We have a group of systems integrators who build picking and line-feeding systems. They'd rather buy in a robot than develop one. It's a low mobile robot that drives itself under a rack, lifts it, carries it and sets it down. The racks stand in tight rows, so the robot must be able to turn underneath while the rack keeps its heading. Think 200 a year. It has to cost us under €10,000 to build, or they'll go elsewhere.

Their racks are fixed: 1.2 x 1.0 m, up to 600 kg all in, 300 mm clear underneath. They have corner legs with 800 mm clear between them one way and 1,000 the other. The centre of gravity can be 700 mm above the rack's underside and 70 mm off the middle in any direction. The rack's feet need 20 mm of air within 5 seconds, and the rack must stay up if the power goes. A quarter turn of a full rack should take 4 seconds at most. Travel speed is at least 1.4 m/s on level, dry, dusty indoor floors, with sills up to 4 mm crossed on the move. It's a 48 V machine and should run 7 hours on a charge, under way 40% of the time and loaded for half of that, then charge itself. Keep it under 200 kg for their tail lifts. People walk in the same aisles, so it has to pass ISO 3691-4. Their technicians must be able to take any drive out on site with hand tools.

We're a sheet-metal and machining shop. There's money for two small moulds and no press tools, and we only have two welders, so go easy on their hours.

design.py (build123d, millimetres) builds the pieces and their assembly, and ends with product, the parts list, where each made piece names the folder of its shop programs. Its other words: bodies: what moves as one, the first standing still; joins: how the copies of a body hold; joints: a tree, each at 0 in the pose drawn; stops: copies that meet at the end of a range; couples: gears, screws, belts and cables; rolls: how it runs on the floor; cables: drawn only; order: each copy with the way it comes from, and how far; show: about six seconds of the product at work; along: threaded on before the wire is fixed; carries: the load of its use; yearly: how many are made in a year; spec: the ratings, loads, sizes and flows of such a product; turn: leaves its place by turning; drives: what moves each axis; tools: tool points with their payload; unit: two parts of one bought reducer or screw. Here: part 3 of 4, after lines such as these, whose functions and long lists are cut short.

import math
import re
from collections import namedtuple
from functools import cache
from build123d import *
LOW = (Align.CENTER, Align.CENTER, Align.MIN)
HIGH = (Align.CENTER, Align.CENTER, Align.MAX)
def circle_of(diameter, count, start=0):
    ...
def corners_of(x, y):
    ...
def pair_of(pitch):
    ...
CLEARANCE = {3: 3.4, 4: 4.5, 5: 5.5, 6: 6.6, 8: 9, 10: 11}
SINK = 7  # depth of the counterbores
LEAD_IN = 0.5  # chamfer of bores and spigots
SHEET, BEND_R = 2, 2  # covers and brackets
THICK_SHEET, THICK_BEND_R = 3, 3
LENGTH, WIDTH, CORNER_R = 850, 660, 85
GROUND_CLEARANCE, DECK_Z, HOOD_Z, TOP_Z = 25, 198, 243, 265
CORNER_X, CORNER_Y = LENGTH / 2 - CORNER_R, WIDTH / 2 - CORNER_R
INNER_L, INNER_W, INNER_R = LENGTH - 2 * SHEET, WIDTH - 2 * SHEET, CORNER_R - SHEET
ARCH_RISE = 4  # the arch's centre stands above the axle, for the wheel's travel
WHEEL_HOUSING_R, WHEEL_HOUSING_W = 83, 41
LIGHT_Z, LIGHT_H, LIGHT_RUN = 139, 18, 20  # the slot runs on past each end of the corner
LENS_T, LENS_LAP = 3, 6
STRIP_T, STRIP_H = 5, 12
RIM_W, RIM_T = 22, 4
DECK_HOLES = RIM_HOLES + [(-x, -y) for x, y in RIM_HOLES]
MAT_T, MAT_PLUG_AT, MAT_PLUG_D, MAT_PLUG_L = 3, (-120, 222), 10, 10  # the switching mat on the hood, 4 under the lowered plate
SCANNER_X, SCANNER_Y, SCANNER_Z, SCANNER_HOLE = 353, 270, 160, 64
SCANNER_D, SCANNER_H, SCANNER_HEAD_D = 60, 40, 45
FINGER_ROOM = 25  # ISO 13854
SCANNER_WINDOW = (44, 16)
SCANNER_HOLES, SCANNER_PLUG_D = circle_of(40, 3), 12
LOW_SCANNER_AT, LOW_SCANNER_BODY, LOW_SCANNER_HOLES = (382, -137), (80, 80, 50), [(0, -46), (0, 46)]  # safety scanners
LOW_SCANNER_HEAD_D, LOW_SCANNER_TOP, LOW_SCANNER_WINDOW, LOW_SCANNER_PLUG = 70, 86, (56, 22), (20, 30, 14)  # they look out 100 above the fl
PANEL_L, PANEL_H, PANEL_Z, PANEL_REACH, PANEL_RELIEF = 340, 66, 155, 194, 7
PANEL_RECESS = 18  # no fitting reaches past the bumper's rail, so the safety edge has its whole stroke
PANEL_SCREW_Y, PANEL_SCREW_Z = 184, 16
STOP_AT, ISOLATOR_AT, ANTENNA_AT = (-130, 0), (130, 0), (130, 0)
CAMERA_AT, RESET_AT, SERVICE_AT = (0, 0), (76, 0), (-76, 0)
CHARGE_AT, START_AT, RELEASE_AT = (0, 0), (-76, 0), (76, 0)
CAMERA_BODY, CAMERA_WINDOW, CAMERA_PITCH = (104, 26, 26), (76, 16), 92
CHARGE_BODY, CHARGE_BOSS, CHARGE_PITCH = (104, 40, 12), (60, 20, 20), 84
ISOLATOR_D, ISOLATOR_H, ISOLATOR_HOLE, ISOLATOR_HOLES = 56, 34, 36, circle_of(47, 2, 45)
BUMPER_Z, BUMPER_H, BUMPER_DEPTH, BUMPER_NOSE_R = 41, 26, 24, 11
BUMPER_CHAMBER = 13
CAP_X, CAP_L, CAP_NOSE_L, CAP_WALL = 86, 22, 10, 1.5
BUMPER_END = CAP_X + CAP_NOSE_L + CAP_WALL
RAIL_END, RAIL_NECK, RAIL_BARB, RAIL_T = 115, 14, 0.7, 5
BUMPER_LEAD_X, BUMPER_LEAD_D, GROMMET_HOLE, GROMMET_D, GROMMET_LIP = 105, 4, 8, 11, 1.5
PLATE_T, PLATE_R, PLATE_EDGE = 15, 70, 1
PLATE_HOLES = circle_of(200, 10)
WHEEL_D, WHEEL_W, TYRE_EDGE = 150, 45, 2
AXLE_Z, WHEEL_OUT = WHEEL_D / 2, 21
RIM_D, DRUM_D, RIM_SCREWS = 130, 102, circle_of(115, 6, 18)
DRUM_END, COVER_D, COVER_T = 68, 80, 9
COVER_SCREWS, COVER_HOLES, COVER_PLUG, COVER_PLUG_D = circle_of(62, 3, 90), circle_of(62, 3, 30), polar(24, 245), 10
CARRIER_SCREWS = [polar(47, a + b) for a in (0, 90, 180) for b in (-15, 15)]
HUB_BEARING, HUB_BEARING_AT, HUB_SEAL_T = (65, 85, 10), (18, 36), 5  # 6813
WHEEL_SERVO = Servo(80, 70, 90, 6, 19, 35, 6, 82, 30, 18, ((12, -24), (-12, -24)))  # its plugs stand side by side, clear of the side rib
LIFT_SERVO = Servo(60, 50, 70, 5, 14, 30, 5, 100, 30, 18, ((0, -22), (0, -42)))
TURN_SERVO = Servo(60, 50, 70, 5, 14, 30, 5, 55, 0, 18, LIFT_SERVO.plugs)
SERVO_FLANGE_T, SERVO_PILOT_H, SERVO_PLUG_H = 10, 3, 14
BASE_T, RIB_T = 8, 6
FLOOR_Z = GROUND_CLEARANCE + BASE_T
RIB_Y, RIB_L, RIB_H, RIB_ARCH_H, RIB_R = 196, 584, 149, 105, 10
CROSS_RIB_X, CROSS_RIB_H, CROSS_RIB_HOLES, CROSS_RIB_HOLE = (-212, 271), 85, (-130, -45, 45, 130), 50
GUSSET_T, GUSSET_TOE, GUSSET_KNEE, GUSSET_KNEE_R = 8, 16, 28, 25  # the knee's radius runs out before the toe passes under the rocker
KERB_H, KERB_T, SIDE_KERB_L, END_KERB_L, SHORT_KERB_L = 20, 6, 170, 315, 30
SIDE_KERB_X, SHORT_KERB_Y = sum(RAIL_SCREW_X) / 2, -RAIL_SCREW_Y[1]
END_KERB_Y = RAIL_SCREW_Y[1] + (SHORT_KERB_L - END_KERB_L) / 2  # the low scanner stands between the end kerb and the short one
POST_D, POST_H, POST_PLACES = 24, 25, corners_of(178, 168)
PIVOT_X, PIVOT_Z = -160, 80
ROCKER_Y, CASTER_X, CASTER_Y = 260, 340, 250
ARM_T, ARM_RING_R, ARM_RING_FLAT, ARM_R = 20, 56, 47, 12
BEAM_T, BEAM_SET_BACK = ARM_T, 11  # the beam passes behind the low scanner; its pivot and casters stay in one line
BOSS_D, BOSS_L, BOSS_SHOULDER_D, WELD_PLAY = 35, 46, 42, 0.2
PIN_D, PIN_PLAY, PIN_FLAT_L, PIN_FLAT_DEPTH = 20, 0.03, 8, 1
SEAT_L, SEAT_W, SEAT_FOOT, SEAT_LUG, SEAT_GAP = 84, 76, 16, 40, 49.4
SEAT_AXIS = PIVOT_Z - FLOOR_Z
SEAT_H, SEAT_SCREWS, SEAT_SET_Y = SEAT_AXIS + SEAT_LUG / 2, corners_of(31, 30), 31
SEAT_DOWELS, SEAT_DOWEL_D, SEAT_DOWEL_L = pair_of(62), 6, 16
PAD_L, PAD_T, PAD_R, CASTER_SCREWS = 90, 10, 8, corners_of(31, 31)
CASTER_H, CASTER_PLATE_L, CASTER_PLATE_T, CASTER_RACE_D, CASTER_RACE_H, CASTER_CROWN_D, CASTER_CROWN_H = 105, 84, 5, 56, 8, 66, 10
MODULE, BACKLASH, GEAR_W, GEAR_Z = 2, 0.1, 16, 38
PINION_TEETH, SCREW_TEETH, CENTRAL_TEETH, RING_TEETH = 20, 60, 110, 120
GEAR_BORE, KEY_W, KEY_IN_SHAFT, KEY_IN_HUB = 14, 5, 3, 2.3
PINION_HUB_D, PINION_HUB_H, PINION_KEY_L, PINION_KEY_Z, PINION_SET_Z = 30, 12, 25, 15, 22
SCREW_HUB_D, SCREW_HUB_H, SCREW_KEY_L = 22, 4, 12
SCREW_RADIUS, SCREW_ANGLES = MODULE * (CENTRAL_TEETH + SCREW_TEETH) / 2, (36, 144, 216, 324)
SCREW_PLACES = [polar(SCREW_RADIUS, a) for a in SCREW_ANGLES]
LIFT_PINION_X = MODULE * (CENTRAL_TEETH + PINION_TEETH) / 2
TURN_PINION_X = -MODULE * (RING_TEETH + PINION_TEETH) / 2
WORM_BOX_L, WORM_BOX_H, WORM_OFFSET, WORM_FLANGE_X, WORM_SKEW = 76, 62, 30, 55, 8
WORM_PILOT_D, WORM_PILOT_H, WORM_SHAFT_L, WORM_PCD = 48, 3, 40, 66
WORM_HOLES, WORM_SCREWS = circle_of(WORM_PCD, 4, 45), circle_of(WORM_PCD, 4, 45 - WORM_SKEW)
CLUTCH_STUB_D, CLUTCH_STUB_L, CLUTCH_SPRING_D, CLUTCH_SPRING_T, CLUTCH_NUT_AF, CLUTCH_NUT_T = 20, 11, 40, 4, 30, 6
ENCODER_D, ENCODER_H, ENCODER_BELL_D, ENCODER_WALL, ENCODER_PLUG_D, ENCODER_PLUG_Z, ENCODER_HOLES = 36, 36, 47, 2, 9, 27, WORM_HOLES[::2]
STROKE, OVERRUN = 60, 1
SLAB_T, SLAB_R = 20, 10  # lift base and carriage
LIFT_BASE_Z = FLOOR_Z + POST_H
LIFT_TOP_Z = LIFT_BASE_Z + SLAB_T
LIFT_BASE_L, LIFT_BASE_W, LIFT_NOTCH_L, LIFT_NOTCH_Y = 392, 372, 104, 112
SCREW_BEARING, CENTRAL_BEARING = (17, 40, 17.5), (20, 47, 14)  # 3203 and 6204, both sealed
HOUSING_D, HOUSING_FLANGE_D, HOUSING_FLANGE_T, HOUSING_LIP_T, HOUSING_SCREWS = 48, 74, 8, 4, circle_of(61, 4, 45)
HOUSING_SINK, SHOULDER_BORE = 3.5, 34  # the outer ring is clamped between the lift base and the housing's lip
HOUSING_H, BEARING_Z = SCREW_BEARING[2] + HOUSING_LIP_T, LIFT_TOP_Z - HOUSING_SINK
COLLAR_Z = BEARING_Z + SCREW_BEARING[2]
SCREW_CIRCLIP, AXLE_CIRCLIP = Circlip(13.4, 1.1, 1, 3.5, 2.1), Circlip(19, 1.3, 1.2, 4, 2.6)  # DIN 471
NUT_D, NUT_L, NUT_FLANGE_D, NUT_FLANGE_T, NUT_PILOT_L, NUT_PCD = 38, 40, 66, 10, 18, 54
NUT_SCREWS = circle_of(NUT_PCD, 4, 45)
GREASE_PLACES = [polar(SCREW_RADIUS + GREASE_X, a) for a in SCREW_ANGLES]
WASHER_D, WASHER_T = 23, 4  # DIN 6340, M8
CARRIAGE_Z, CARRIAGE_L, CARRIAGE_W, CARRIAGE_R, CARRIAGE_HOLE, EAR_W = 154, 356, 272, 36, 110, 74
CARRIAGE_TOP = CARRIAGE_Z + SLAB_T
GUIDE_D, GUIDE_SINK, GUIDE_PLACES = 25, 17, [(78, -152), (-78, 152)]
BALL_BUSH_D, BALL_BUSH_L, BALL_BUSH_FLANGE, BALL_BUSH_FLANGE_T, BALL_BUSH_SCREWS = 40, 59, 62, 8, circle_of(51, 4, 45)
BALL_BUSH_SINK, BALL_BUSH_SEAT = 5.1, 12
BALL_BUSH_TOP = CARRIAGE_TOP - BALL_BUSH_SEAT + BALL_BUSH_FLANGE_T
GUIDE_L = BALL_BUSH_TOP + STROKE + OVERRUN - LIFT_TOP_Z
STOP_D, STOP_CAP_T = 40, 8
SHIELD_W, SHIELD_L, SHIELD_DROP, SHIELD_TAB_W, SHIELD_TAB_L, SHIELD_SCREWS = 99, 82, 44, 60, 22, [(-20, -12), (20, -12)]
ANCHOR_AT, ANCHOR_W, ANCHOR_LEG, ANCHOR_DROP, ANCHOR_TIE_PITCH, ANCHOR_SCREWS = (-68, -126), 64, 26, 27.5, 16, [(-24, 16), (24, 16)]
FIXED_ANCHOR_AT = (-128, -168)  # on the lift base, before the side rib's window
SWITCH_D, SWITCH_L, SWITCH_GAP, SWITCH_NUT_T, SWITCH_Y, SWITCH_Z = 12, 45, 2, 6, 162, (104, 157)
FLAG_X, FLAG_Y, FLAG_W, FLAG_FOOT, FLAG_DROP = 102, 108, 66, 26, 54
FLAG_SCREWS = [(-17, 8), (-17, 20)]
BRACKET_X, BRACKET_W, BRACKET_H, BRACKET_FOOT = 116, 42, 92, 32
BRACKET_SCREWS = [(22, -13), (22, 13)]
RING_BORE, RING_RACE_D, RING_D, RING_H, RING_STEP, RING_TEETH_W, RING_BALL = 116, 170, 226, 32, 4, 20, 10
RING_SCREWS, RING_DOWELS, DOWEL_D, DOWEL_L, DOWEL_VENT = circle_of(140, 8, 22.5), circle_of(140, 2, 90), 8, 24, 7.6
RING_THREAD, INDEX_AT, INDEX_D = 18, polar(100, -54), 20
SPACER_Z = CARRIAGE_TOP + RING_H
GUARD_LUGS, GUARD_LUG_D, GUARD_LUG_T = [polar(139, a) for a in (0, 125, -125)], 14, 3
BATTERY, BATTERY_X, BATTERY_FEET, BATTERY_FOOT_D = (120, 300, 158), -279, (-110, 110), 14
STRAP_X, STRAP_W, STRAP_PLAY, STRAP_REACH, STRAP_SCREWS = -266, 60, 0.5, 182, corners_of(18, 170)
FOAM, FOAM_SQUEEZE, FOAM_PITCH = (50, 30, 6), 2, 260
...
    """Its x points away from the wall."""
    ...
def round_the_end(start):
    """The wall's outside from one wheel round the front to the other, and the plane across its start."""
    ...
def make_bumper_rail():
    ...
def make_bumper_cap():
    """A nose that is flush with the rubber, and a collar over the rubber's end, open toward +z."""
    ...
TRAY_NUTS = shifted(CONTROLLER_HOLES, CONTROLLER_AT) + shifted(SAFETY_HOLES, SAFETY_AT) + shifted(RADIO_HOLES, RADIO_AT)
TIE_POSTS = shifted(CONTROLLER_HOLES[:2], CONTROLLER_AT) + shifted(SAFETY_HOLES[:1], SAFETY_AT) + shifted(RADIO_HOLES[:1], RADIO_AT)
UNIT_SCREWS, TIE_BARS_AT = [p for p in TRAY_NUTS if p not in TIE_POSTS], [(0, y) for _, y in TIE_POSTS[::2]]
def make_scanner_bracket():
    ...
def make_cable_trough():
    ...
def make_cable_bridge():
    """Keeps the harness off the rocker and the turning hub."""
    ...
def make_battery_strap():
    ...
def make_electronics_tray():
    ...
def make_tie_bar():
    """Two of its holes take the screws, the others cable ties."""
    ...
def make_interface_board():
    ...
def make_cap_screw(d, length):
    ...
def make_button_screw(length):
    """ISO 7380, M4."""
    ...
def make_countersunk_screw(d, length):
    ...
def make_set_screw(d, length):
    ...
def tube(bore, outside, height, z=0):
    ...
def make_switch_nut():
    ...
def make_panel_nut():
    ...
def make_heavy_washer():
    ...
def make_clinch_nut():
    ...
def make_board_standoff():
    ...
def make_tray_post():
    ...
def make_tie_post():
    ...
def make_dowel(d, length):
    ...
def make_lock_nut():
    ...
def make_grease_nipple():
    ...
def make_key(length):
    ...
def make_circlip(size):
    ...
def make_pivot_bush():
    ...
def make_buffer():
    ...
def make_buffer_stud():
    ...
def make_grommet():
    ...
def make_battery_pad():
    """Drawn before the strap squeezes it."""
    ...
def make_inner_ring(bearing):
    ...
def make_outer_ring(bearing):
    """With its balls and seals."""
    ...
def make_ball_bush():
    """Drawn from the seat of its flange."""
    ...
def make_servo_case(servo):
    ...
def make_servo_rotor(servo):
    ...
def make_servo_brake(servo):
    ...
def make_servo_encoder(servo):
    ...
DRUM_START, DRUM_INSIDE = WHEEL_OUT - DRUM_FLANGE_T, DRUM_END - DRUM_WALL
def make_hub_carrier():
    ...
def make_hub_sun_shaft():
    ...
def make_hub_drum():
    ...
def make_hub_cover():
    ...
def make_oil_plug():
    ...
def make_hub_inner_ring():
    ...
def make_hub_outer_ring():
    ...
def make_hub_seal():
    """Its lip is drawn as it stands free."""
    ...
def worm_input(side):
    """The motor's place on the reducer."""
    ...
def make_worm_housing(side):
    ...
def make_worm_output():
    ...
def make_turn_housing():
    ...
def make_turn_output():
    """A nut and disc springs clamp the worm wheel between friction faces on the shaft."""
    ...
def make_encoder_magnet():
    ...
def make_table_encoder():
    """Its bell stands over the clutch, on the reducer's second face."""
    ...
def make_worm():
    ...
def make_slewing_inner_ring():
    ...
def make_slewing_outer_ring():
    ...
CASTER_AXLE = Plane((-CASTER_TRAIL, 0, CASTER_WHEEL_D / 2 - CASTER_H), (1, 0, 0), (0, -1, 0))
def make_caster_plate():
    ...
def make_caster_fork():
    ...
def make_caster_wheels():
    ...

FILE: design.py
# Bought: sensors and lights


def make_scanner():
    top = TOP_Z - PLATE_T - FINGER_ROOM - SCANNER_Z
    with BuildPart() as scanner:
        Cylinder(SCANNER_D / 2, SCANNER_H, align=LOW)
        Cylinder(SCANNER_HEAD_D / 2, top, align=LOW)
        fillet([rims(scanner, SCANNER_H), rims(scanner, top)], TYRE_EDGE)
        add(tube(SCANNER_HEAD_D - 1, SCANNER_D, SCANNER_WINDOW[1], SCANNER_WINDOW[0]), mode=Mode.SUBTRACT)
        with Locations(Plane((0, 0, SCANNER_H / 3), z_dir=(-1, 0, 0))):
            Cylinder(SCANNER_PLUG_D / 2, SCANNER_D / 2 + EAR, align=LOW)
        with Locations(*SCANNER_HOLES):
            Hole(4 / 2, INSERT_L)
    return scanner.part


def make_low_scanner():
    x, z, d = LOW_SCANNER_PLUG
    with BuildPart() as scanner:
        Cylinder(LOW_SCANNER_HEAD_D / 2, LOW_SCANNER_TOP, align=LOW)
        fillet(rims(scanner, LOW_SCANNER_TOP), TYRE_EDGE)
        with BuildSketch():
            RectangleRounded(*LOW_SCANNER_BODY[:2], EAR)
        extrude(amount=LOW_SCANNER_BODY[2])
        with BuildSketch():
            with Locations(*LOW_SCANNER_HOLES):
                RectangleRounded(4 * EAR, 3 * EAR, FOOT_T)
                Circle(CLEARANCE[4] / 2, mode=Mode.SUBTRACT)
        extrude(amount=FOOT_T)
        add(tube(LOW_SCANNER_HEAD_D - 4, LOW_SCANNER_BODY[0], LOW_SCANNER_WINDOW[1], LOW_SCANNER_WINDOW[0]), mode=Mode.SUBTRACT)
        with Locations(Plane((x, -LOW_SCANNER_BODY[1] / 2, z), z_dir=(0, -1, 0))):
            Cylinder(d / 2, PLUG_H, align=LOW)
    return scanner.part


def make_safety_edge():
    path, across = round_the_end(BUMPER_END)
    with BuildPart() as edge:
        with BuildSketch(across):
            add(bumper_section())
            Polygon(*RAIL_SECTION, align=None, mode=Mode.SUBTRACT)
            with Locations(((BUMPER_DEPTH + RAIL_T) / 2, 0)):
                Circle(BUMPER_CHAMBER / 2, mode=Mode.SUBTRACT)  # holds the contact strip
        sweep(path=path)
    return edge.part


def make_safety_mat():
    with BuildPart() as mat:
        extrude(hood_outline(), amount=MAT_T, dir=(0, 0, 1))
        with Locations(MAT_PLUG_AT):
            Cylinder(MAT_PLUG_D / 2, MAT_PLUG_L, align=HIGH)
    return mat.part


def make_light_strip():
    return round_corner(STRIP_T, INNER_R - LENS_T, LIGHT_RUN, STRIP_H)


def make_inductive_switch():
    with BuildPart() as switch:
        Cylinder(SWITCH_D / 2, SWITCH_L, align=HIGH)
        chamfer(switch.edges().filter_by(GeomType.CIRCLE), LEAD_IN)
    return switch.part


def make_depth_camera():
    with BuildPart() as camera:
        with BuildSketch(Plane.XY.offset(-SHEET)):
            RectangleRounded(*CAMERA_BODY[:2], EAR)
        extrude(amount=-CAMERA_BODY[2])
        with BuildSketch():
            SlotOverall(CAMERA_WINDOW[0] - 1, CAMERA_WINDOW[1] - 1)
        extrude(amount=-SHEET)
        with GridLocations(CAMERA_WINDOW[0] / 3, 0, 3, 1):
            Hole(CAMERA_WINDOW[1] / 4, 1)  # lenses
        with GridLocations(CAMERA_PITCH, 0, 2, 1):
            Hole(4 / 2, INSERT_L + SHEET)
    return camera.part


# Bought: electrics


def cased_unit(body, holes, plugs):
    """A case on a mounting foot, with keyed plugs on its top."""
    with BuildPart() as unit:
        with BuildSketch():
            RectangleRounded(*[max(body[k], 2 * (max(abs(p[k]) for p in holes) + EAR)) for k in (0, 1)], FOOT_T)
            with Locations(*holes):
                Circle(CLEARANCE[4] / 2, mode=Mode.SUBTRACT)
        extrude(amount=FOOT_T)
        with BuildSketch():
            RectangleRounded(*body[:2], FOOT_T) if body[1] else Circle(body[0] / 2)
        extrude(amount=body[2])
        for x, y, d in plugs.values():
            with Locations((x, y, body[2])):
                Cylinder(d / 2, PLUG_H, align=LOW)
    return unit.part


def finned(unit, body, start):
    with BuildPart() as cooled:
        add(unit)
        with Locations(((start + body[0] / 2) / 2, 0, body[2])):
            with GridLocations(8, 0, int(body[0] / 2 - start) // 8, 1):
                Box(4, body[1], 2 * EAR, mode=Mode.SUBTRACT)
    return cooled.part


def make_controller():
    return finned(cased_unit(CONTROLLER_BODY, CONTROLLER_HOLES, CONTROLLER_PLUGS), CONTROLLER_BODY, -20)


def make_safety_controller():
    return cased_unit(SAFETY_BODY, SAFETY_HOLES, SAFETY_PLUGS)


def make_radio():
    return cased_unit(RADIO_BODY, RADIO_HOLES, RADIO_PLUGS)


def make_converter():
    return cased_unit(CONVERTER_BODY, CONVERTER_HOLES, CONVERTER_PLUGS)


def make_bus_block():
    return cased_unit(BUS_BODY, BUS_HOLES, BUS_PLUGS)


def make_fuse_holder():
    return cased_unit(FUSE_BODY, FUSE_HOLES, FUSE_PLUGS)


def make_contactor():
    return cased_unit((CONTACTOR_D, 0, CONTACTOR_H), CONTACTOR_HOLES, CONTACTOR_PLUGS)


def make_precharge_relay():
    return cased_unit(PRECHARGE_BODY, PRECHARGE_HOLES, PRECHARGE_PLUGS)


def make_brake_resistor():
    return cased_unit(RESISTOR_BODY, RESISTOR_HOLES, {"in": (0, 0, 10)})


def make_sounder():
    with BuildPart() as sounder:
        add(cased_unit((SOUNDER_D, 0, SOUNDER_H), SOUNDER_HOLES, {"in": (0, 0, 8)}))
        Cone(SOUNDER_D / 2 - FOOT_T, EAR, SOUNDER_H / 3, align=LOW, mode=Mode.SUBTRACT)
    return sounder.part


def make_thermal_pad():
    with BuildPart() as pad:
        Box(*DRIVER_FOOT, THERMAL_PAD_T, align=LOW)
        with Locations(*DRIVER_HOLES):
            Hole(CLEARANCE[4] / 2)
    return pad.part


def make_servo_driver():
    with BuildPart() as driver:
        Box(*DRIVER_FOOT, FOOT_T + 1, align=LOW)
        Box(*DRIVER_BODY, align=LOW)
        with Locations(*DRIVER_HOLES):
            Hole(CLEARANCE[4] / 2)
        with Locations((0, 0, DRIVER_BODY[2])):
            with GridLocations(8, 0, 7, 1):
                Box(3, DRIVER_BODY[1] - 4 * EAR, 4, mode=Mode.SUBTRACT)
        for x, z, d in DRIVER_PLUGS.values():
            with Locations(Plane((x, DRIVER_BODY[1] / 2, z), z_dir=(0, 1, 0))):
                Cylinder(d / 2, PLUG_H, align=LOW)
    return driver.part

def make_battery():
    with BuildPart() as battery:
        with BuildSketch():
            RectangleRounded(*BATTERY[:2], EAR)
        extrude(amount=BATTERY[2])
        with Locations(*[(0, y) for y in BATTERY_FEET]):
            Cylinder(BATTERY_FOOT_D / 2 - 0.2, EAR, align=HIGH)
        for side, plugs in ((-1, BATTERY_PLUGS), (1, CHARGE_PLUGS)):
            for x, z, d in plugs.values():
                with Locations(Plane((x, side * BATTERY[1] / 2, z), z_dir=(0, side, 0))):
                    Cylinder(d / 2, PLUG_H, align=LOW)
    return battery.part


# Bought: fittings of the end panels, drawn from the panel's front


def make_stop_body():
    with BuildPart() as body:
        Cylinder(STOP_LEGEND_D / 2, 1, align=LOW)
        Cylinder(STOP_COLLAR_D / 2, STOP_COLLAR_H, align=LOW)
        Cylinder(BUTTON_D / 2, STOP_BARREL_L, align=HIGH)
        with Locations((0, 0, STOP_COLLAR_H)):
            Hole(STOP_STEM_D / 2, STOP_COLLAR_H)
    return body.part


def make_stop_head():
    with BuildPart() as head:
        with Locations((0, 0, STOP_RISE)):
            Cylinder(STOP_HEAD_D / 2, STOP_HEAD_H, align=HIGH)
        fillet(rims(head, STOP_RISE), STOP_HEAD_H / 2)
        Cylinder(STOP_STEM_D / 2, STOP_RISE, align=LOW)
    return head.part


def make_stop_nut():
    return tube(BUTTON_D, STOP_COLLAR_D, STOP_NUT_T, -SHEET - STOP_NUT_T)


def contact_blocks(size):
    with BuildPart() as contacts:
        with Locations((0, 0, -STOP_BARREL_L)):
            Box(STOP_COLLAR_D, STOP_COLLAR_D, EAR, align=HIGH)
            Box(*size, align=HIGH)
    return contacts.part


def make_stop_contacts():
    return contact_blocks(STOP_CONTACTS)


def make_release_contacts():
    return contact_blocks(KEY_CONTACTS)


def make_release_switch():
    with BuildPart() as switch:
        Cylinder(STOP_COLLAR_D / 2, KEY_BEZEL_H, align=LOW)
        Cylinder(KEY_LOCK_D / 2, KEY_LOCK_H, align=LOW)
        chamfer([rims(switch, KEY_BEZEL_H), rims(switch, KEY_LOCK_H)], 2 * LEAD_IN)
        Cylinder(BUTTON_D / 2, STOP_BARREL_L, align=HIGH)
        Box(*KEY_LUG, align=(Align.CENTER, Align.MIN, Align.MAX))  # sits in the panel's notch
        with Locations((0, 0, KEY_LOCK_H)):
            Box(*KEY_SLOT, align=HIGH, mode=Mode.SUBTRACT)
    return switch.part


def panel_barrel(head_d, head_h):
    with BuildPart() as barrel:
        Cylinder(head_d / 2, head_h, align=LOW)
        chamfer(rims(barrel, head_h), 1)
        Cylinder(BUTTON_D / 2, BUTTON_THREAD_L, align=HIGH)
        Cylinder(BUTTON_D / 2 - 2, BUTTON_DEPTH, align=HIGH)
    return barrel.part


def make_push_button():
    with BuildPart() as button:
        add(panel_barrel(BUTTON_HEAD, SHEET))
        add(tube(STOP_STEM_D - 2, STOP_STEM_D, 1, 1), mode=Mode.SUBTRACT)  # lit ring
    return button.part


def make_service_socket():
    return panel_barrel(SOCKET_CAP_D, SOCKET_CAP_H)


def make_antenna():
    with BuildPart() as antenna:
        Cylinder(ANTENNA_D / 2, ANTENNA_H, align=LOW)
        fillet(rims(antenna, ANTENNA_H), ANTENNA_H / 2)
        Cylinder(SWITCH_D / 2, ANTENNA_STUD_L, align=HIGH)
    return antenna.part


def isolator_spindle():
    with BuildPart() as spindle:
        Cylinder(KNOB_SPINDLE_D / 2, KNOB_SPINDLE_L, align=HIGH)
        with Locations((0, 0, -KNOB_SPINDLE_L)):
            Cylinder(KNOB_SPINDLE_D, FOOT_T, align=HIGH)  # contact carrier
    return spindle.part


def make_isolator_body():
    with BuildPart() as body:
        with Locations((0, 0, -SHEET)):
            Cylinder(ISOLATOR_D / 2, ISOLATOR_H, align=HIGH)
            with Locations(*ISOLATOR_HOLES):
                Hole(4 / 2, INSERT_L)
        with Locations(*[Plane((0, 0, ISOLATOR_PLUG_Z), z_dir=way) for way in ISOLATOR_PLUGS.values()]):
            Cylinder(14 / 2, ISOLATOR_D / 2 + EAR, align=LOW)
        add(isolator_spindle(), mode=Mode.SUBTRACT)
    return body.part


def make_isolator_knob():
    with BuildPart() as knob:
        with Locations((0, 0, -SHEET)):
            Box(*KNOB_GRIP, align=LOW)
            fillet(knob.edges().group_by(Axis.Z)[-1], FOOT_T)
            Cylinder(KNOB_D / 2, KNOB_GRIP[2], align=LOW, mode=Mode.INTERSECT)
            Cylinder(KNOB_D / 2, KNOB_T, align=LOW)
        add(isolator_spindle())
    return knob.part


def make_charging_block():
    with BuildPart() as block:
        Box(*CHARGE_BODY, align=LOW)
        fillet(block.edges().filter_by(Axis.Z), EAR)
        with BuildSketch():
            RectangleRounded(*CHARGE_BOSS[:2], BEND_R)
        extrude(amount=-CHARGE_BOSS[2])
        with GridLocations(CHARGE_PITCH, 0, 2, 1):
            Hole(4 / 2, INSERT_L)
        with GridLocations(2 * CHARGE_PLATE_X, 0, 2, 1):
            Hole(CHARGE_STUD_D / 2)
    return block.part


def make_charging_plate():
    with BuildPart() as plate:
        with Locations((0, 0, CHARGE_BODY[2])):
            Box(*CHARGE_PLATE, align=LOW)
            chamfer(plate.edges().group_by(Axis.Z)[-1], 1)
            Cylinder(CHARGE_STUD_D / 2, CHARGE_BODY[2] + CHARGE_BOSS[2] + FOOT_T, align=HIGH)
    return plate.part


# Places

UP, DOWN, AHEAD, BACK, LEFT, RIGHT = (0, 0, 1), (0, 0, -1), (1, 0, 0), (-1, 0, 0), (0, 1, 0), (0, -1, 0)
FLIP = Rot(180, 0, 0)


def facing(origin, z_dir, x_dir):
    return Plane(origin, x_dir, z_dir).location


def spread(places, points, z=0, turn=Rot(0, 0, 0)):
    """A place at each point of each of the places."""
    return [place * Pos(x, y, z) * turn for place in places for x, y in points]


def sideways(x, y, z):
    """On the right and on the left side, looking outward and upright."""
    return [facing((x, -y, z), RIGHT, AHEAD), facing((x, y, z), LEFT, BACK)]


ORIGIN, FLOOR, HALF_TURN = Pos(0, 0, 0), Pos(0, 0, FLOOR_Z), Rot(0, 0, 180)
BOTH_WAYS = [ORIGIN, HALF_TURN]
SEATS = [FLOOR * seat for seat in SEAT_PLACES]
PINS = [seat * facing((0, 0, SEAT_AXIS), RIGHT, AHEAD) for seat in SEATS]
HUBS = sideways(0, ROCKER_Y + ARM_T / 2, AXLE_Z)
WHEEL_MOTORS = [hub * Pos(0, 0, -ARM_T) for hub in HUBS]
CASTERS = [Pos(x, y, CASTER_H) for x in (-CASTER_X, CASTER_X) for y in (-CASTER_Y, CASTER_Y)]
LIFT_BASE, LIFT_TOP, CARRIAGE, CARRIAGE_FACE = [Pos(0, 0, z) for z in (LIFT_BASE_Z, LIFT_TOP_Z, CARRIAGE_Z, CARRIAGE_TOP)]
HOUSINGS = spread([ORIGIN], SCREW_PLACES, BEARING_Z)
STATIONS = [Rot(0, 0, a) * Pos(SCREW_RADIUS, 0) for a in SCREW_ANGLES]
GUIDES = spread([ORIGIN], GUIDE_PLACES)
LIFT_BOX = Pos(LIFT_PINION_X, 0, LIFT_TOP_Z) * Rot(0, 0, -WORM_SKEW)
TURN_BOX = Pos(TURN_PINION_X, 0, CARRIAGE_Z) * Rot(0, 0, 180 - WORM_SKEW) * FLIP
LIFT_MOTOR, TURN_MOTOR = LIFT_BOX * worm_input(1).location, TURN_BOX * worm_input(-1).location
TABLE_ENCODER = TURN_BOX * Pos(0, 0, WORM_BOX_H)
LIFT_OUTPUT = Pos(LIFT_PINION_X, 0, LIFT_TOP_Z)
TURN_OUTPUT = Pos(TURN_PINION_X, 0, CARRIAGE_Z) * Rot(0, 0, 180 / PINION_TEETH) * FLIP
PINIONS = [output * Pos(0, 0, -WORM_SHAFT_L) for output in (LIFT_OUTPUT, TURN_OUTPUT)]
IN_KEYWAY = facing((GEAR_BORE / 2 - KEY_IN_SHAFT, 0, 0), AHEAD, UP)
BRACKET, FLAG = Pos(BRACKET_X, SWITCH_Y, LIFT_TOP_Z), Pos(FLAG_X, FLAG_Y, CARRIAGE_Z)
SWITCHES = [facing((FLAG_X + SWITCH_GAP, SWITCH_Y, z), BACK, LEFT) for z in SWITCH_Z] + [Pos(*INDEX_AT, CARRIAGE_TOP + RING_STEP - SWITCH_GAP)]
DRIVERS = [place for x in DRIVER_X for place in sideways(x, RIB_Y + RIB_T + THERMAL_PAD_T, DRIVER_Z)]  # right wheel, left wheel, turn, lift
TROUGHS = [Pos(TROUGH_X, -RIB_Y - RIB_T, TROUGH_Z) * HALF_TURN, Pos(TROUGH_X, RIB_Y + RIB_T, TROUGH_Z)]
BRIDGES = [Pos(BRIDGE_X, -RIB_Y - RIB_T, BRIDGE_Z) * HALF_TURN, Pos(BRIDGE_X, RIB_Y + RIB_T, BRIDGE_Z)]
SHIELDS = [way * Pos(0, LIFT_NOTCH_Y, LIFT_TOP_Z) for way in BOTH_WAYS]
ANCHORS = [Pos(*ANCHOR_AT, CARRIAGE_Z), Pos(*FIXED_ANCHOR_AT, LIFT_TOP_Z) * Rot(0, 180, 0)]
SHELVES = [way * Pos(SHELF_X, RIB_Y + RIB_T, SCANNER_Z) for way in BOTH_WAYS]
SCANNERS = [way * Pos(SCANNER_X, SCANNER_Y, SCANNER_Z) for way in BOTH_WAYS]
LOW_SCANNERS = [way * FLOOR * Pos(*LOW_SCANNER_AT) for way in BOTH_WAYS]
ON_UPRIGHT = facing((0, 0, 0), LEFT, BACK)
PACK, STRAP = FLOOR * Pos(BATTERY_X, 0), FLOOR * Pos(STRAP_X, 0)
MAIN_FUSE, CONTROL_FUSE, PRECHARGE, BUS, CONVERTER, SOUNDER = spread([FLOOR], [*FUSES_AT, PRECHARGE_AT, BUS_AT, CONVERTER_AT, SOUNDER_AT])
CONTACTORS, RESISTORS = spread([FLOOR], CONTACTORS_AT), spread([FLOOR], RESISTORS_AT)
TRAY = Pos(TRAY_X, 0, TRAY_Z)
CONTROLLER, SAFETY, RADIO = spread([TRAY], [CONTROLLER_AT, SAFETY_AT, RADIO_AT])
BOARD = TRAY * Pos(*BOARD_AT, STANDOFF_L - SHEET)
LIGHTS = [Pos(x, y, LIGHT_Z) * Rot(0, 0, 90 * k) for k, (x, y) in enumerate(corners_of(CORNER_X, CORNER_Y))]  # front left, rear left, rear right, front right
PANELS = [way * facing((LENGTH / 2 + SHEET - PANEL_RECESS, 0, PANEL_Z), AHEAD, LEFT) for way in BOTH_WAYS]
STOPS = spread(PANELS, [STOP_AT])
RESET, SERVICE, CAMERA, ANTENNA = spread(PANELS[:1], [RESET_AT, SERVICE_AT, CAMERA_AT, ANTENNA_AT])
START, RELEASE, CHARGER, ISOLATOR = spread(PANELS[1:], [START_AT, RELEASE_AT, CHARGE_AT, ISOLATOR_AT])
BUMPERS = [way * Pos(0, 0, BUMPER_Z) for way in BOTH_WAYS]

if __name__ == "__main__":
    def copies(piece, places):
        return [place * piece for place in places]

    def motor_screws(servo, places):
        return copies(make_cap_screw(servo.screw, 20), spread(places, circle_of(servo.pcd, 4, 45), -SERVO_FLANGE_T, FLIP))

    def raised(places, z):
        return [place * Pos(0, 0, z) for place in places]

    assembly = Compound(children=[
        Pos(0, 0, GROUND_CLEARANCE) * make_base_plate(),  # Base plate-1
        *copies(make_side_rib(), [facing((0, y, FLOOR_Z), RIGHT, AHEAD) for y in (-RIB_Y, RIB_Y + RIB_T)]),  # Side rib
        *copies(make_cross_rib(), [facing((x - RIB_T / 2, 0, FLOOR_Z), AHEAD, LEFT) for x in CROSS_RIB_X]),  # Cross rib
        *copies(make_gusset(), [facing((CROSS_RIB_X[0] - s * GUSSET_T / 2, s * (RIB_Y + RIB_T), FLOOR_Z), (s, 0, 0), (0, s, 0)) for s in (-1, 1)]),  # Gusset
        *copies(make_side_kerb(), [p for s in (-1, 1) for p in sideways(s * SIDE_KERB_X, INNER_W / 2 - KERB_T, FLOOR_Z + KERB_H / 2)]),  # Side kerb
        *copies(make_end_kerb(), [way * facing((INNER_L / 2 - KERB_T, END_KERB_Y, FLOOR_Z + KERB_H / 2), AHEAD, LEFT) for way in BOTH_WAYS]),  # End kerb
        *copies(make_short_kerb(), [way * facing((INNER_L / 2 - KERB_T, SHORT_KERB_Y, FLOOR_Z + KERB_H / 2), AHEAD, LEFT) for way in BOTH_WAYS]),  # Short kerb
        *copies(make_lift_post(), spread([FLOOR], POST_PLACES)),  # Lift post

        *copies(make_dowel(SEAT_DOWEL_D, SEAT_DOWEL_L), spread(SEATS, SEAT_DOWELS, -BASE_T)),  # Seat dowel
        *copies(make_pivot_seat(), SEATS),  # Pivot seat
        *copies(make_cap_screw(8, 25), spread(SEATS, SEAT_SCREWS, SEAT_FOOT)),  # Seat screw
        *copies(make_buffer_stud(), spread([FLOOR], BUFFER_PLACES)),  # Buffer stud
        *copies(make_buffer(), spread([FLOOR], BUFFER_PLACES)),  # Buffer
        *copies(make_pivot_pin(), PINS),  # Pivot pin
        *copies(make_set_screw(6, 10), spread(SEATS, [(0, -SEAT_SET_Y)], SEAT_AXIS + PIN_D / 2 - PIN_FLAT_DEPTH + 10)),  # Pin set screw
        *copies(make_pivot_boss(), PINS[:2]),  # Pivot boss
        PINS[2] * make_beam_boss(),  # Beam boss-1
        *copies(make_pivot_bush(), [pin * end * Pos(0, 0, BOSS_L / 2) for pin in PINS for end in (ORIGIN, FLIP)]),  # Pivot bush
        *copies(make_rocker_arm(), [facing((0, y + ARM_T / 2, AXLE_Z), RIGHT, AHEAD) for y in (-ROCKER_Y, ROCKER_Y)]),  # Rocker arm
        facing((CASTER_X - BEAM_SET_BACK - BEAM_T / 2, 0, PIVOT_Z), AHEAD, LEFT) * make_caster_beam(),  # Caster beam-1
        *copies(make_caster_pad(), CASTERS),  # Caster pad
        *copies(make_caster_plate(), CASTERS),  # Caster plate
        *copies(make_caster_fork(), CASTERS),  # Caster fork
        *copies(make_caster_wheels(), [caster * CASTER_AXLE.location for caster in CASTERS]),  # Caster wheels
        *copies(make_cap_screw(8, 16), spread(CASTERS, CASTER_SCREWS, -CASTER_PLATE_T, FLIP)),  # Caster screw

        *copies(make_hub_carrier(), HUBS),  # Hub carrier
        *copies(make_hub_sun_shaft(), HUBS),  # Hub sun shaft
        *copies(make_hub_drum(), HUBS),  # Hub drum
        *copies(make_hub_inner_ring(), [hub * Pos(0, 0, z) for hub in HUBS for z in HUB_BEARING_AT]),  # Hub bearing inner ring
        *copies(make_hub_outer_ring(), [hub * Pos(0, 0, z) for hub in HUBS for z in HUB_BEARING_AT]),  # Hub bearing outer ring
        *copies(make_hub_seal(), raised(HUBS, DRUM_START + LEAD_IN)),  # Hub seal
        *copies(make_hub_cover(), raised(HUBS, DRUM_END)),  # Hub cover
        *copies(make_oil_plug(), spread(HUBS, [COVER_PLUG], DRUM_END + COVER_T)),  # Oil plug
        *copies(make_cap_screw(4, 10), spread(HUBS, COVER_SCREWS, DRUM_END + COVER_T - 5)),  # Cover screw
        *copies(make_cap_screw(6, 30), spread(HUBS, CARRIER_SCREWS, -ARM_T, FLIP)),  # Carrier screw
        *copies(make_wheel_rim(), raised(HUBS, WHEEL_OUT)),  # Wheel rim
        *copies(make_tyre(), raised(HUBS, WHEEL_OUT)),  # Tyre
        *copies(make_cap_screw(5, 45), spread(HUBS, RIM_SCREWS, WHEEL_OUT + WHEEL_W - SINK)),  # Rim screw
        *copies(make_servo_case(WHEEL_SERVO), WHEEL_MOTORS),  # Wheel motor case
        *copies(make_servo_rotor(WHEEL_SERVO), WHEEL_MOTORS),  # Wheel motor rotor
        *copies(make_servo_brake(WHEEL_SERVO), WHEEL_MOTORS),  # Wheel motor brake
        *copies(make_servo_encoder(WHEEL_SERVO), WHEEL_MOTORS),  # Wheel motor encoder
        *motor_screws(WHEEL_SERVO, WHEEL_MOTORS),  # Wheel motor screw

        LIFT_BASE * make_lift_base(),  # Lift base-1
        *copies(make_cap_screw(10, 35), spread([LIFT_TOP], POST_PLACES)),  # Lift base screw
        *copies(make_bearing_housing(), HOUSINGS),  # Bearing housing
        *copies(make_cap_screw(6, 20), spread(HOUSINGS, HOUSING_SCREWS, HOUSING_SINK + HOUSING_FLANGE_T)),  # Housing screw
        *copies(make_inner_ring(SCREW_BEARING), HOUSINGS),  # Screw bearing inner ring
        *copies(make_outer_ring(SCREW_BEARING), HOUSINGS),  # Screw bearing outer ring
        *copies(make_lock_nut(), HOUSINGS),  # Lock nut
        *copies(make_lift_screw(), raised(STATIONS, COLLAR_Z)),  # Lift screw
        *copies(make_key(SCREW_KEY_L), [place * IN_KEYWAY for place in raised(STATIONS, GEAR_Z + GEAR_W / 2)]),  # Screw key
        *copies(make_screw_gear(), raised(STATIONS, GEAR_Z)),  # Screw gear
        *copies(make_circlip(SCREW_CIRCLIP), raised(STATIONS, GEAR_Z - SCREW_CIRCLIP.t)),  # Screw circlip
        LIFT_BASE * make_gear_axle(),  # Gear axle-1
        Pos(0, 0, GEAR_Z) * make_inner_ring(CENTRAL_BEARING),  # Central bearing inner ring-1
        Pos(0, 0, GEAR_Z) * make_outer_ring(CENTRAL_BEARING),  # Central bearing outer ring-1
        Pos(0, 0, GEAR_Z) * Rot(0, 0, 180 / CENTRAL_TEETH) * make_central_gear(),  # Central gear-1
        Pos(0, 0, GEAR_Z - AXLE_CIRCLIP.t) * make_circlip(AXLE_CIRCLIP),  # Axle circlip-1
        *copies(make_guide_post(), raised(GUIDES, LIFT_TOP_Z)),  # Guide post
        *copies(make_heavy_washer(), [LIFT_TOP, *spread([LIFT_BASE], GUIDE_PLACES, 0, FLIP)]),  # End washer
        *copies(make_cap_screw(8, 20), raised([LIFT_TOP, *spread([LIFT_BASE], GUIDE_PLACES, 0, FLIP)], WASHER_T)),  # End screw
        *copies(make_stop_sleeve(), raised(GUIDES, LIFT_TOP_Z)),  # Stop sleeve
        *copies(make_stop_cap(), raised(GUIDES, LIFT_TOP_Z + GUIDE_L)),  # Stop cap
        *copies(make_countersunk_screw(8, 20), raised(GUIDES, LIFT_TOP_Z + GUIDE_L + STOP_CAP_T)),  # Stop cap screw
        *copies(make_gear_shield(), SHIELDS),  # Gear shield
        *copies(make_button_screw(8), spread(SHIELDS, SHIELD_SCREWS, SHEET)),  # Shield screw
        LIFT_BOX * make_worm_housing(1),  # Lift reducer housing-1
        LIFT_OUTPUT * make_worm_output(),  # Lift reducer output-1
        LIFT_MOTOR * make_worm(),  # Lift reducer worm-1
        LIFT_MOTOR * make_servo_case(LIFT_SERVO),  # Lift motor case-1
        LIFT_MOTOR * make_servo_rotor(LIFT_SERVO),  # Lift motor rotor-1
        LIFT_MOTOR * make_servo_brake(LIFT_SERVO),  # Lift motor brake-1
        LIFT_MOTOR * make_servo_encoder(LIFT_SERVO),  # Lift motor encoder-1
        *motor_screws(LIFT_SERVO, [LIFT_MOTOR, TURN_MOTOR]),  # Small motor screw
        *copies(make_cap_screw(6, 20), spread([LIFT_BOX, TURN_BOX], WORM_HOLES, SINK - SLAB_T, FLIP)),  # Reducer screw
        *copies(make_pinion(), PINIONS),  # Pinion
        *copies(make_key(PINION_KEY_L), [place * IN_KEYWAY for place in raised(PINIONS, PINION_KEY_Z)]),  # Pinion key
        *copies(make_set_screw(5, 6), [place * IN_KEYWAY * Pos(0, 0, KEY_W + 6) for place in raised(PINIONS, PINION_SET_Z)]),  # Pinion set screw
        BRACKET * make_switch_bracket(),  # Switch bracket-1
        *copies(make_cap_screw(5, 12), spread([BRACKET], BRACKET_SCREWS, THICK_SHEET)),  # Switch bracket screw
        *copies(make_inductive_switch(), SWITCHES),  # Inductive switch
        *copies(make_switch_nut(), [facing((x, SWITCH_Y, z), AHEAD, UP) for z in SWITCH_Z for x in (BRACKET_X - SWITCH_NUT_T, BRACKET_X + THICK_SHEET)] + [Pos(*INDEX_AT, CARRIAGE_Z - SWITCH_NUT_T), ANTENNA * Pos(0, 0, -SHEET - SWITCH_NUT_T)]),  # Switch nut

        *copies(make_lift_nut(), raised(STATIONS, CARRIAGE_Z - NUT_BELOW)),  # Lift nut
        *copies(make_set_screw(4, 4), [station * facing((NUT_FLANGE_D / 2 - LEAD_IN, 0, CARRIAGE_Z - NUT_FLANGE_T / 2), AHEAD, UP) for station in STATIONS]),  # Grease plug
        CARRIAGE * make_carriage(),  # Carriage-1
        *copies(make_grease_nipple(), spread([CARRIAGE_FACE], GREASE_PLACES)),  # Grease nipple
        *copies(make_cap_screw(6, 25), spread(STATIONS, NUT_SCREWS, CARRIAGE_TOP - SINK)),  # Nut screw
        *copies(make_ball_bush(), spread([CARRIAGE_FACE], GUIDE_PLACES, -BALL_BUSH_SEAT, FLIP)),  # Ball bush
        *copies(make_cap_screw(5, 10), spread(GUIDES, BALL_BUSH_SCREWS, BALL_BUSH_TOP - BALL_BUSH_SINK)),  # Ball bush screw
        FLAG * make_switch_flag(),  # Switch flag-1
        *copies(make_cap_screw(4, 10), spread([FLAG], FLAG_SCREWS, -SHEET, FLIP)),  # Flag screw
        *copies(make_cable_anchor(), ANCHORS),  # Cable anchor
        *copies(make_cap_screw(4, 10), spread(ANCHORS, ANCHOR_SCREWS, -SHEET, FLIP)),  # Anchor screw
        *copies(make_dowel(DOWEL_D, DOWEL_L), spread([CARRIAGE_FACE], RING_DOWELS, -DOWEL_L / 2)),  # Dowel
        CARRIAGE_FACE * make_slewing_inner_ring(),  # Slewing inner ring-1
        CARRIAGE_FACE * make_slewing_outer_ring(),  # Slewing outer ring-1
        *copies(make_cap_screw(8, 35), spread([CARRIAGE_FACE], RING_SCREWS, RING_H - RING_STEP - SINK - 2)),  # Ring screw
        TURN_BOX * make_turn_housing(),  # Turn reducer housing-1
        TURN_OUTPUT * make_turn_output(),  # Turn reducer output-1
        TURN_MOTOR * make_worm(),  # Turn reducer worm-1
        TURN_MOTOR * make_servo_case(TURN_SERVO),  # Turn motor case-1
        TURN_MOTOR * make_servo_rotor(TURN_SERVO),  # Turn motor rotor-1
        TURN_MOTOR * make_servo_encoder(TURN_SERVO),  # Turn motor encoder-1
        TURN_OUTPUT * Pos(0, 0, WORM_BOX_H + CLUTCH_STUB_L) * make_encoder_magnet(),  # Encoder magnet-1
        TABLE_ENCODER * make_table_encoder(),  # Table encoder-1
        *copies(make_cap_screw(6, 12), spread([TABLE_ENCODER], ENCODER_HOLES, FOOT_T)),  # Encoder screw
        CARRIAGE_FACE * make_gear_guard(),  # Gear guard-1
        *copies(make_button_screw(12), spread([CARRIAGE_FACE], GUARD_LUGS, GUARD_LUG_T)),  # Guard screw
        Pos(0, 0, SPACER_Z) * make_turntable_spacer(),  # Turntable spacer-1
        Pos(0, 0, TOP_Z - PLATE_T) * make_top_plate(),  # Top plate-1
        *copies(make_cap_screw(6, 65), spread([ORIGIN], PLATE_HOLES, TOP_Z - SINK)),  # Plate screw

        *copies(make_thermal_pad(), raised(DRIVERS, -THERMAL_PAD_T)),  # Thermal pad
        *copies(make_servo_driver(), DRIVERS),  # Servo driver
        *copies(make_cap_screw(4, 10), spread(DRIVERS, DRIVER_HOLES, FOOT_T + 1)),  # Driver screw
        MAIN_FUSE * make_fuse_holder(),  # Main fuse-1
        CONTROL_FUSE * make_fuse_holder(),  # Control fuse-1
        *copies(make_contactor(), CONTACTORS),  # Contactor
        PRECHARGE * make_precharge_relay(),  # Precharge relay-1
        *copies(make_brake_resistor(), RESISTORS),  # Brake resistor
        BUS * make_bus_block(),  # Bus block-1
        CONVERTER * make_converter(),  # Converter-1
        SOUNDER * make_sounder(),  # Sounder-1
        *copies(make_low_scanner(), LOW_SCANNERS),  # Low scanner

        *copies(make_cap_screw(4, 10), spread([FLOOR], BASE_THREADS[4], FOOT_T)),  # Floor screw
        PACK * make_battery(),  # Battery-1
        STRAP * make_battery_strap(),  # Battery strap-1
        *copies(make_battery_pad(), spread([STRAP], [(0, -FOAM_PITCH / 2), (0, FOAM_PITCH / 2)], STRAP_H)),  # Battery pad
        *copies(make_cap_screw(5, 10), spread([STRAP], STRAP_SCREWS, SHEET)),  # Strap screw
        *copies(make_cable_trough(), TROUGHS),  # Cable trough
        *copies(make_button_screw(8), spread([place * ON_UPRIGHT for place in TROUGHS], TROUGH_HOLES, SHEET)),  # Trough screw
        *copies(make_cable_bridge(), BRIDGES),  # Cable bridge
        *copies(make_button_screw(8), spread([place * ON_UPRIGHT for place in BRIDGES], BRIDGE_HOLES, THICK_SHEET)),  # Bridge screw
        *copies(make_scanner_bracket(), SHELVES),  # Scanner bracket
        *copies(make_cap_screw(5, 10), spread([place * ON_UPRIGHT for place in SHELVES], SHELF_HOLES, -RIB_T, FLIP)),  # Scanner bracket screw
        *copies(make_scanner(), SCANNERS),  # Scanner
        *copies(make_cap_screw(4, 10), spread(SCANNERS, SCANNER_HOLES, -SHELF_T, FLIP)),  # Scanner screw
        *copies(make_tray_post(), spread([FLOOR], BASE_THREADS[6])),  # Tray post
        TRAY * make_electronics_tray(),  # Electronics tray-1
        *copies(make_cap_screw(6, 12), spread([TRAY], TRAY_POSTS)),  # Tray screw
        CONTROLLER * make_controller(),  # Controller-1
        SAFETY * make_safety_controller(),  # Safety controller-1
        RADIO * make_radio(),  # Radio-1
        *copies(make_clinch_nut(), spread([TRAY], TRAY_NUTS, -SHEET, FLIP)),  # Tray nut
        *copies(make_cap_screw(4, 8), spread([TRAY], UNIT_SCREWS, FOOT_T)),  # Unit screw
        *copies(make_tie_post(), spread([TRAY], TIE_POSTS, FOOT_T)),  # Tie post
        *copies(make_tie_bar(), spread([TRAY], TIE_BARS_AT, FOOT_T + TIE_POST_L)),  # Tie bar
        *copies(make_button_screw(8), spread([TRAY], TIE_POSTS, FOOT_T + TIE_POST_L + TIE_BAR[2])),  # Tie bar screw
        *copies(make_board_standoff(), spread([BOARD], BOARD_HOLES, -STANDOFF_L)),  # Board standoff
        BOARD * make_interface_board(),  # Interface board-1
        *copies(make_cap_screw(3, 6), spread([BOARD], BOARD_HOLES, BOARD_T)),  # Board screw

        *copies(make_wall_half(), raised(BOTH_WAYS, GROUND_CLEARANCE)),  # Wall half
        *copies(make_rim_flange(), raised(BOTH_WAYS, DECK_Z - SHEET - RIM_T)),  # Rim flange
        *copies(make_wheel_housing(), sideways(0, INNER_W / 2 - WHEEL_HOUSING_W, AXLE_Z + ARCH_RISE)),  # Wheel housing
        *copies(make_clinch_nut(), [way * facing((s * INNER_L / 2, -PANEL_SCREW_Y, PANEL_Z + z), (-s, 0, 0), UP) for way in BOTH_WAYS for s in (-1, 1) for z in (-PANEL_SCREW_Z, PANEL_SCREW_Z)]),  # Clinch nut
        *copies(make_light_lens(), [LIGHTS[3], LIGHTS[0]]),  # Front light lens
        *copies(make_light_lens(), [LIGHTS[2], LIGHTS[1]]),  # Rear light lens
        *copies(make_light_strip(), [LIGHTS[k] for k in (3, 2, 0, 1)]),  # Light strip
        *copies(make_grommet(), [bumper * facing((BUMPER_LEAD_X, (SHEET - WIDTH) / 2, 0), RIGHT, AHEAD) for bumper in BUMPERS]),  # Grommet
        *copies(make_bumper_rail(), BUMPERS),  # Bumper rail
        *copies(make_countersunk_screw(4, 12), [bumper * hole.location for bumper in BUMPERS for hole in RAIL_SCREWS]),  # Rail screw
        *copies(make_safety_edge(), BUMPERS),  # Safety edge
        *copies(make_bumper_cap(), [bumper * facing((CAP_X, s * WIDTH / 2, 0), AHEAD, (0, s, 0)) for bumper in BUMPERS for s in (-1, 1)]),  # Bumper cap
        Pos(0, 0, DECK_Z - SHEET) * make_deck(),  # Deck-1
        Pos(0, 0, DECK_Z) * make_hood_band(),  # Hood band-1
        Pos(0, 0, HOOD_Z - SHEET) * make_hood_top(),  # Hood top-1
        Pos(0, 0, HOOD_Z) * make_safety_mat(),  # Safety mat-1
        *copies(make_button_screw(6), spread([ORIGIN], DECK_HOLES, DECK_Z)),  # Deck screw

        PANELS[0] * make_front_panel(),  # Front panel-1
        PANELS[1] * make_rear_panel(),  # Rear panel-1
        *copies(make_button_screw(8), spread(PANELS, corners_of(PANEL_SCREW_Y, PANEL_SCREW_Z), PANEL_RECESS)),  # Panel screw
        *copies(make_stop_body(), STOPS),  # Stop button body
        *copies(make_stop_head(), STOPS),  # Stop button head
        *copies(make_stop_nut(), STOPS),  # Stop button nut
        *copies(make_stop_contacts(), STOPS),  # Stop button contacts
        *copies(make_push_button(), [RESET, START]),  # Push button
        RELEASE * make_release_switch(),  # Release switch-1
        RELEASE * make_stop_nut(),  # Release switch nut-1
        RELEASE * make_release_contacts(),  # Release switch contacts-1
        SERVICE * make_service_socket(),  # Service socket-1
        *copies(make_panel_nut(), raised([RESET, SERVICE, START], -SHEET - PANEL_NUT_T)),  # Panel nut
        ANTENNA * make_antenna(),  # Antenna-1
        CAMERA * make_depth_camera(),  # Depth camera-1
        ISOLATOR * make_isolator_body(),  # Isolator body-1
        ISOLATOR * make_isolator_knob(),  # Isolator knob-1
        CHARGER * make_charging_block(),  # Charging block-1
        *copies(make_charging_plate(), spread([CHARGER], pair_of(2 * CHARGE_PLATE_X))),  # Charging plate
        *copies(make_button_screw(8), spread([CAMERA], pair_of(CAMERA_PITCH)) + spread([ISOLATOR], ISOLATOR_HOLES) + spread([CHARGER], pair_of(CHARGE_PITCH), -SHEET, FLIP)),  # Fitting screw
    ])


# Cables

Plug = namedtuple("Plug", "at way body")
CABLE_BEND, LIFT_LOOP = 3.5, (-60, 14, STROKE / 2)  # the radius is in diameters
RED, DARK, MOTOR, FEEDBACK, SIGNAL, SAFE, NETWORK = "#c0281e rubber", "black rubber", "#e87818 rubber", "#2f8f46 rubber", "grey rubber", "#e8c820 rubber", "#2f62c8 rubber"


def along(place, way=UP):
    return list(Vector(way).transform(Matrix(place.wrapped.Transformation()), is_direction=True))


def plug(place, at, way=UP, body="frame"):
    return Plug((place * Pos(*at)).position, Vector(along(place, way)), body)


def on_top(place, body, plugs):
    return {name: plug(place, (x, y, body[2] + PLUG_H)) for name, (x, y, _) in plugs.items()}


def on_motor(place, servo, body):
    return [plug(place, (x, servo.frame / 2 + SERVO_PLUG_H, z), LEFT, body) for x, z in servo.plugs]


def behind(place, depth, body="frame"):
    return plug(place, (0, 0, -depth), DOWN, body)


def tied_run(d, start, end, legs):
    """Each leg names the coordinates that it reaches, without a number those of the end plug; a leg with + runs along the first plug."""
    corners = [start.at]
    for leg in legs.split():
        named = dict(re.findall(r"([xyz])([-.\d]*)", leg))
        reached = [float(named[axis] or goal) if axis in named else now for axis, now, goal in zip("xyz", corners[-1], end.at)]
        corners.append(corners[-1] + start.way * float(leg) if leg[0] == "+" else Vector(reached))
    ways = [(b - a).normalized() for a, b in zip(corners, corners[1:])]
    points = [(start.at, start.way)]
    for corner, before, after in zip(corners[1:], ways, ways[1:]):
        cut = CABLE_BEND * d * math.tan(math.radians(before.get_angle(after)) / 2)
        points += [(corner - before * cut, before), (corner + after * cut, after)]
    return [Plug(at, way, start.body) for at, way in points + [(corners[-1], way) for way in ways[-1:]]]


def cable(d, finish, start, end, legs, after_loop=""):
    """From a moving body it arches down to the frame in a free loop."""
    points = tied_run(d, start, end, legs)
    if start.body != end.body:
        points += tied_run(d, Plug(points[-1].at + LIFT_LOOP if after_loop else end.at, Vector(DOWN), end.body), end, after_loop)
    return {"d": d, "finish": finish, "through": [[body, [round(v, 2) for v in at], [round(v, 3) for v in way]] for at, way, body in points]}


battery = {name: plug(PACK, (x, -BATTERY[1] / 2 - PLUG_H, z), RIGHT) for name, (x, z, _) in BATTERY_PLUGS.items()}
charge_port = {name: plug(PACK, (x, BATTERY[1] / 2 + PLUG_H, z), LEFT) for name, (x, z, _) in CHARGE_PLUGS.items()}
isolator = {name: plug(ISOLATOR, Vector(way) * (ISOLATOR_D / 2 + EAR) + (0, 0, ISOLATOR_PLUG_Z), way) for name, way in ISOLATOR_PLUGS.items()}
fuse, control_fuse = [on_top(place, FUSE_BODY, FUSE_PLUGS) for place in (MAIN_FUSE, CONTROL_FUSE)]
bus, converter, precharge = on_top(BUS, BUS_BODY, BUS_PLUGS), on_top(CONVERTER, CONVERTER_BODY, CONVERTER_PLUGS), on_top(PRECHARGE, PRECHARGE_BODY, PRECHARGE_PLUGS)
resistors = [plug(place, (0, 0, RESISTOR_BODY[2] + PLUG_H)) for place in RESISTORS]
contactors = [on_top(place, (0, 0, CONTACTOR_H), CONTACTOR_PLUGS) for place in CONTACTORS]
controller, safety, radio = on_top(CONTROLLER, CONTROLLER_BODY, CONTROLLER_PLUGS), on_top(SAFETY, SAFETY_BODY, SAFETY_PLUGS), on_top(RADIO, RADIO_BODY, RADIO_PLUGS)
board = {name: plug(BOARD, (x, y, BOARD_T)) for name, (x, y) in BOARD_PLUGS.items()}
drivers = {axis: {name: plug(place, (x, DRIVER_BODY[1] / 2 + PLUG_H, z), LEFT) for name, (x, z, _) in DRIVER_PLUGS.items()} for axis, place in zip(("right", "left", "turn", "lift"), DRIVERS)}
motors = {"right": on_motor(WHEEL_MOTORS[0], WHEEL_SERVO, "right rocker"), "left": on_motor(WHEEL_MOTORS[1], WHEEL_SERVO, "left rocker"),
          "turn": on_motor(TURN_MOTOR, TURN_SERVO, "carriage"), "lift": on_motor(LIFT_MOTOR, LIFT_SERVO, "frame")}
switches = [behind(place, SWITCH_L, body) for place, body in zip(SWITCHES, ("frame", "frame", "carriage"))]
lights = [plug(place, (-LIGHT_RUN / 2, INNER_R - LENS_T - STRIP_T, 0), RIGHT) for place in LIGHTS]
scanners = [plug(place, (-SCANNER_D / 2 - EAR, 0, SCANNER_H / 3), BACK) for place in SCANNERS]
low_scanners = [plug(place, (LOW_SCANNER_PLUG[0], -LOW_SCANNER_BODY[1] / 2 - PLUG_H, LOW_SCANNER_PLUG[1]), RIGHT) for place in LOW_SCANNERS]
camera = behind(CAMERA, SHEET + CAMERA_BODY[2])
stops = [plug(place, (0, STOP_CONTACTS[1] / 2, -STOP_BARREL_L - STOP_CONTACTS[2] / 2), LEFT) for place in STOPS]
edges = [plug(place, (BUMPER_LEAD_X, -WIDTH / 2 - RAIL_T, 0), LEFT) for place in BUMPERS]
mat = plug(ORIGIN, (*MAT_PLUG_AT, HOOD_Z - MAT_PLUG_L), DOWN)
release = [behind(place, STOP_BARREL_L + KEY_CONTACTS[2]) for place in spread([RELEASE], [(0, s * KEY_CONTACTS[1] / 4) for s in (-1, 1)])]
table_encoder = plug(TABLE_ENCODER, (-ENCODER_D / 2 - EAR, 0, ENCODER_PLUG_Z), BACK, "carriage")
lift_switch_plug = [plug(BOARD, (x, y, BOARD_T)) for x, y in shifted(pair_of(TWIN_LEAD_PITCH), BOARD_PLUGS["lift switches"])]
charging_plates = [behind(place, CHARGE_BOSS[2] + FOOT_T) for place in spread([CHARGER], pair_of(2 * CHARGE_PLATE_X))]
